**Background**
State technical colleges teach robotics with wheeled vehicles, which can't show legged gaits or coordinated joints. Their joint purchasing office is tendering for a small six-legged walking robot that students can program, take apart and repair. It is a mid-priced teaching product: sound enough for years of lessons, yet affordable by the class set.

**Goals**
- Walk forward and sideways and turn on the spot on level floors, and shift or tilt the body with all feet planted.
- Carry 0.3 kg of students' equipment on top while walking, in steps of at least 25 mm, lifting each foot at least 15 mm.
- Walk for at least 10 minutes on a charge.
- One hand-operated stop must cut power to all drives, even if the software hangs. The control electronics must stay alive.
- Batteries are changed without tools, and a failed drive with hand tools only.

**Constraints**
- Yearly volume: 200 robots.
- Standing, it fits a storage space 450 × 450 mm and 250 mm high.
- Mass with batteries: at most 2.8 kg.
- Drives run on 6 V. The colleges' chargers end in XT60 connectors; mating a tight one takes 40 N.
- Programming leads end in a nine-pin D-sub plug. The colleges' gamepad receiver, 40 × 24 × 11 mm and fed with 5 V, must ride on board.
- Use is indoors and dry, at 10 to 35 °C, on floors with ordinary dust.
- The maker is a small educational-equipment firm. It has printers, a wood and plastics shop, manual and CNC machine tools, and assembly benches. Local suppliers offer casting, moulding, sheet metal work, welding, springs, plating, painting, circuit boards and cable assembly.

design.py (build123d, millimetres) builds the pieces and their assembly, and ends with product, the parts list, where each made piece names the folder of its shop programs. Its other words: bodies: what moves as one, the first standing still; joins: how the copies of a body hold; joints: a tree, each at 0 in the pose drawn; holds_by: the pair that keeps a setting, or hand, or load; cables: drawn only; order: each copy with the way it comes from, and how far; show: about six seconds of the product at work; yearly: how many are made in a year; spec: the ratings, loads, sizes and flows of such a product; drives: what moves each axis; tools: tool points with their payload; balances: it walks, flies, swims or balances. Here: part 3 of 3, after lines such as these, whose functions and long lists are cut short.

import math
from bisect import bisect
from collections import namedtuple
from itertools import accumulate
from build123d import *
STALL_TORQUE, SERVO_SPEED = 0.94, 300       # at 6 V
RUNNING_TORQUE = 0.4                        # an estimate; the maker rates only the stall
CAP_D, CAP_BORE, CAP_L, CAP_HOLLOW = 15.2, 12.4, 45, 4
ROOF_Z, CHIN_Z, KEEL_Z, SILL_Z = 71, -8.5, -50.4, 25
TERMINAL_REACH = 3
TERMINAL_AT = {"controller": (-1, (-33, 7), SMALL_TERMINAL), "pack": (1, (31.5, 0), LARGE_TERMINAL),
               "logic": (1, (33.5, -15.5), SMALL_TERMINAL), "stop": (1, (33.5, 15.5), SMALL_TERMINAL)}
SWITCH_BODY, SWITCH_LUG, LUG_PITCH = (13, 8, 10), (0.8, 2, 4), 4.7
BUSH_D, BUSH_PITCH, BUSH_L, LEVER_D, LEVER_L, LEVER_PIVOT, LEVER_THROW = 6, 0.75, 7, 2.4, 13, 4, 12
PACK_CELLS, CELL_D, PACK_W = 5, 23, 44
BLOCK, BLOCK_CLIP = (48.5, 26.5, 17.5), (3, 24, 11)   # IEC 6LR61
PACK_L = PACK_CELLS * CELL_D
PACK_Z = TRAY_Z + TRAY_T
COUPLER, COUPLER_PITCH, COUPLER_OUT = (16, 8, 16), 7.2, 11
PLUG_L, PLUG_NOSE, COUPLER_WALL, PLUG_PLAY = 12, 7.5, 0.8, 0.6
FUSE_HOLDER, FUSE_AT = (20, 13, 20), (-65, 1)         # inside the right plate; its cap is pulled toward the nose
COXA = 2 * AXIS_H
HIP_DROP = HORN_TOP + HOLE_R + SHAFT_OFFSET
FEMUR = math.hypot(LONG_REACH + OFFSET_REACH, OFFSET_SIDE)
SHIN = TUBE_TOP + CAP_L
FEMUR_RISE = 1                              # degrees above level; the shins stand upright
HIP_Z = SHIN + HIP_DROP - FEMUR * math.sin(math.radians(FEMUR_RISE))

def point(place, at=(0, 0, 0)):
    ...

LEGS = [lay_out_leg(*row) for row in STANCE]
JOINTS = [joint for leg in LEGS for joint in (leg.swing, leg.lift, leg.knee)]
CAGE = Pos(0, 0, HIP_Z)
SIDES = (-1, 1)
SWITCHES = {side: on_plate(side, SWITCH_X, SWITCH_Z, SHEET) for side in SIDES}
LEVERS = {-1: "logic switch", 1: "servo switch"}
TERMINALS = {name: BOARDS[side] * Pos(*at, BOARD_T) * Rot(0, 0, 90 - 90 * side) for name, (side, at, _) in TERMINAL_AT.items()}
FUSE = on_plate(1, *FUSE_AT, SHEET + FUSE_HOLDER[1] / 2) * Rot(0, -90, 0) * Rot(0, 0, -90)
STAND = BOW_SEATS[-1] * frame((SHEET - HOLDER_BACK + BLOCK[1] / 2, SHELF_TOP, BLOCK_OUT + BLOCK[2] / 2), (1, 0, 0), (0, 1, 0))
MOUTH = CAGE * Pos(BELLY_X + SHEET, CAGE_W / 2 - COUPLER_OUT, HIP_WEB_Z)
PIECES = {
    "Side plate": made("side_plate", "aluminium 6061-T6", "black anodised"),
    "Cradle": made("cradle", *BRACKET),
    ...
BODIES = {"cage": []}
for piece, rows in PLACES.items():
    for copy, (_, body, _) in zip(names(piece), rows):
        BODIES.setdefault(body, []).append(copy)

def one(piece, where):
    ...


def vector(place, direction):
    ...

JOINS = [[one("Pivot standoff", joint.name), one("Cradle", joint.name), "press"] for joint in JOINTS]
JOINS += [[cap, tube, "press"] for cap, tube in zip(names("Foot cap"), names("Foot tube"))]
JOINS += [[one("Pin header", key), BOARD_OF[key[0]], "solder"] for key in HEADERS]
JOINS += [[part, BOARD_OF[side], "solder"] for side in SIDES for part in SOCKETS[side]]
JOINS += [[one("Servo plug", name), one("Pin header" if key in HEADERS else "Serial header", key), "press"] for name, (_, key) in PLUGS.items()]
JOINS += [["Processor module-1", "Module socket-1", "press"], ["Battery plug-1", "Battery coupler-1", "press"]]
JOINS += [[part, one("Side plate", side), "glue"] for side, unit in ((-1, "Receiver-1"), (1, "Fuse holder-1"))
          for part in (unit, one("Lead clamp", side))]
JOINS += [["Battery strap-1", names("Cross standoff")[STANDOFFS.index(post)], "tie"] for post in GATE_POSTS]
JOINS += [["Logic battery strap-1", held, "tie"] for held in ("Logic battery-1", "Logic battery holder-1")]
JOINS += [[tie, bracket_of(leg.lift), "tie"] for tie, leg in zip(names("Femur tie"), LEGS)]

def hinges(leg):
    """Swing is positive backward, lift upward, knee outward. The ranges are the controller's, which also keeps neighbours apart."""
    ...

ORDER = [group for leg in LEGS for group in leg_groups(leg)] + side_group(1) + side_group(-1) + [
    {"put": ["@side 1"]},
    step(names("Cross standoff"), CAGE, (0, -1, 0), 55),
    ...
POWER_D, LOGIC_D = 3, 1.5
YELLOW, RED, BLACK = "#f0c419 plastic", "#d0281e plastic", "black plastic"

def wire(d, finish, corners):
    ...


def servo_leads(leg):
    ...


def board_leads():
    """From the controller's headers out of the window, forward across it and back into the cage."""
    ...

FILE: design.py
def supply_wires():
    def local(place, *points):
        return [point(CAGE.inverse() * place, at) for at in points]

    def lug(side, k):
        return local(SWITCHES[side], *[(k * LUG_PITCH / 2, 0, -SWITCH_BODY[2] - SWITCH_LUG[2] - out) for out in (0, 7)])

    def pole(name, k, straight=8):
        """Plus is the upper pole."""
        side, _, kind = TERMINAL_AT[name]
        return local(TERMINALS[name], *[(kind.size[0] / 2 + out, k * side * kind.pitch / 2, kind.mouth) for out in (straight, -TERMINAL_REACH)])

    def coupler(k, *xs):
        return local(MOUTH, *[(x, 0, k * COUPLER_PITCH / 2) for x in xs])

    def fuse(k):
        return local(FUSE, (k * FUSE_HOLDER[0] / 2, 0, FUSE_HOLDER[2] / 4))

    def snap(k):
        return local(STAND, *[(-k * 4, 0, BLOCK[0] + BLOCK_CLIP[0] + up) for up in (0, 6)])

    out = []
    for k, finish in ((1, RED), (-1, BLACK)):       # the pack's lead passes the stop, and turns back into its plug ahead of the bow
        z, (loop, *into) = PACK_Z + (CELL_D + k * POWER_D) / 2, coupler(k, -PLUG_L - 16, -PLUG_L)
        out += wire(POWER_D, finish, [(-PACK_L / 2, 6, z), (-93, 5, z), (-103, -15, z - 2), (loop[0], -15, loop[2] - 5), loop, *into])
    out += wire(POWER_D, RED, [*coupler(1, COUPLER[0], COUPLER[0] + 13), *fuse(-1)])
    out += wire(POWER_D, RED, [*fuse(1), (-70, 17, 35), *pole("pack", 1)])
    out += wire(POWER_D, BLACK, [*coupler(-1, COUPLER[0], COUPLER[0] + 19), (-63, 8, -8), *pole("pack", -1, 26)])
    out += wire(LOGIC_D, RED, [*lug(1, -1), (-58, 3, 30), *pole("stop", 1, 19)])
    out += wire(LOGIC_D, BLACK, [*lug(1, 1), (-53, 3, 28), *pole("stop", -1, 15)])
    out += wire(LOGIC_D, RED, [*snap(1), (-69, -9, 28), (-64, 2, 28), (-58, 2, 14), lug(-1, -1)[0]])
    out += wire(LOGIC_D, RED, [*lug(-1, 1), (-58, -4, 26), (-62, -10, 42), *pole("controller", 1)])
    out += wire(LOGIC_D, RED, [*lug(-1, 1), (-50, 6, 20), *pole("logic", 1, 5)])
    out += wire(LOGIC_D, BLACK, [*snap(-1), (-68, -11, 37), *pole("controller", -1)])
    out += wire(LOGIC_D, BLACK, [*pole("controller", -1)[::-1], (-49, -4, 26), (-50, -1, 15), *pole("logic", -1, 10)])
    return out


CABLES = [c for leg in LEGS for c in servo_leads(leg)] + board_leads() + supply_wires()


TRIPODS = (("left front", "right middle", "left rear"), ("right front", "left middle", "right rear"))
STRIDE, STEP_HEIGHT = 30, 20
FOOTHOLDS = {-1: (-60, 47), 0: (0, 39), 1: (60, 47)}      # by end: degrees backward from straight out, and out from the lift axis


def foot_at(leg, ahead, up):
    """Joint values that put a foot so far ahead of its place and so high above the floor."""
    (splay, foot_out), tip = FOOTHOLDS[leg.end], CAP_D / 2
    out, back = (COXA + foot_out) * math.cos(math.radians(splay)), (COXA + foot_out) * math.sin(math.radians(splay)) - ahead
    reach, drop, shin = math.hypot(out, back) - COXA, HIP_Z - HIP_DROP - tip - up, SHIN - tip
    span = math.hypot(reach, drop)
    lift = math.acos((FEMUR ** 2 + span ** 2 - shin ** 2) / (2 * FEMUR * span)) - math.atan2(drop, reach)
    knee = math.acos((FEMUR ** 2 + shin ** 2 - span ** 2) / (2 * FEMUR * shin))
    return {leg.swing.name: round(math.degrees(math.atan2(back, out)) - leg.stance, 1),
            leg.lift.name: round(math.degrees(lift) - FEMUR_RISE, 1), leg.knee.name: round(math.degrees(knee) - 90 + FEMUR_RISE, 1)}


def gait(raised, ahead):
    """One tripod raised or none (None); the first tripod ahead (1), behind (-1) or level."""
    move = {}
    for leg in LEGS:
        k = int(leg.name in TRIPODS[1])
        move |= foot_at(leg, (1 - 2 * k) * ahead * STRIDE / 2, STEP_HEIGHT * (raised == k))
    return {"move": move, "seconds": 0.3}


# Opposite legs step in together, the middle pair first, so that four always carry.
STEP_IN = [{"move": foot_at(LEGS[k], 0, up) | foot_at(LEGS[-1 - k], 0, up), "seconds": 0.25} for k in (1, 0, 2) for up in (STEP_HEIGHT, 0)]
SHOW = STEP_IN + [gait(0, 0), gait(None, 1), gait(1, 0), gait(None, -1)] * 2 + [gait(0, 0), gait(None, 0)] + [
    {"move": {"left front lift": 73, "left front knee": 60, "left front swing": -20}, "seconds": 0.6},
    {"move": {"left front knee": 10, "left front swing": 10}, "seconds": 0.5},
    {"move": foot_at(LEGS[0], 0, 0), "seconds": 0.6}]

product = {
    "name": "3DOF hexapod walking robot",
    "yearly": 200,
    "pieces": PIECES,
    "bodies": BODIES,
    "joins": JOINS,
    "joints": [hinge for leg in LEGS for hinge in hinges(leg)] + [
        {"name": LEVERS[side], "type": "hinge", "on": "cage", "moves": LEVERS[side], "at": point(SWITCHES[side], (0, 0, LEVER_PIVOT)),
         "axis": vector(SWITCHES[side], (0, 1, 0)), "range": [-2 * LEVER_THROW, 0],
         "holds_by": [one("Switch body", side), one("Switch lever", side)]} for side in SIDES],
    "drives": [{"joint": joint.name, "by": [one("Servo case", joint.name), one("Servo output", joint.name)],
                "rated": RUNNING_TORQUE, "peak": STALL_TORQUE, "speed": SERVO_SPEED, "brake": False} for joint in JOINTS],
    "tools": [{"on": "Cross standoff-4", "at": point(CAGE, (0, 0, ROOF_Z)), "payload_kg": 0.3}],
    "balances": True,                       # it walks; without power it sinks onto its hip pads
    "cables": CABLES,
    "order": ORDER,
    "show": SHOW,
    "spec": {"grams": 2150, "volts": 6,
             "loads": [{"on": "Battery coupler-1", "newtons": 40, "way": [1, 0, 0], "at": point(MOUTH)}]},    # a tight XT60 is mated
}
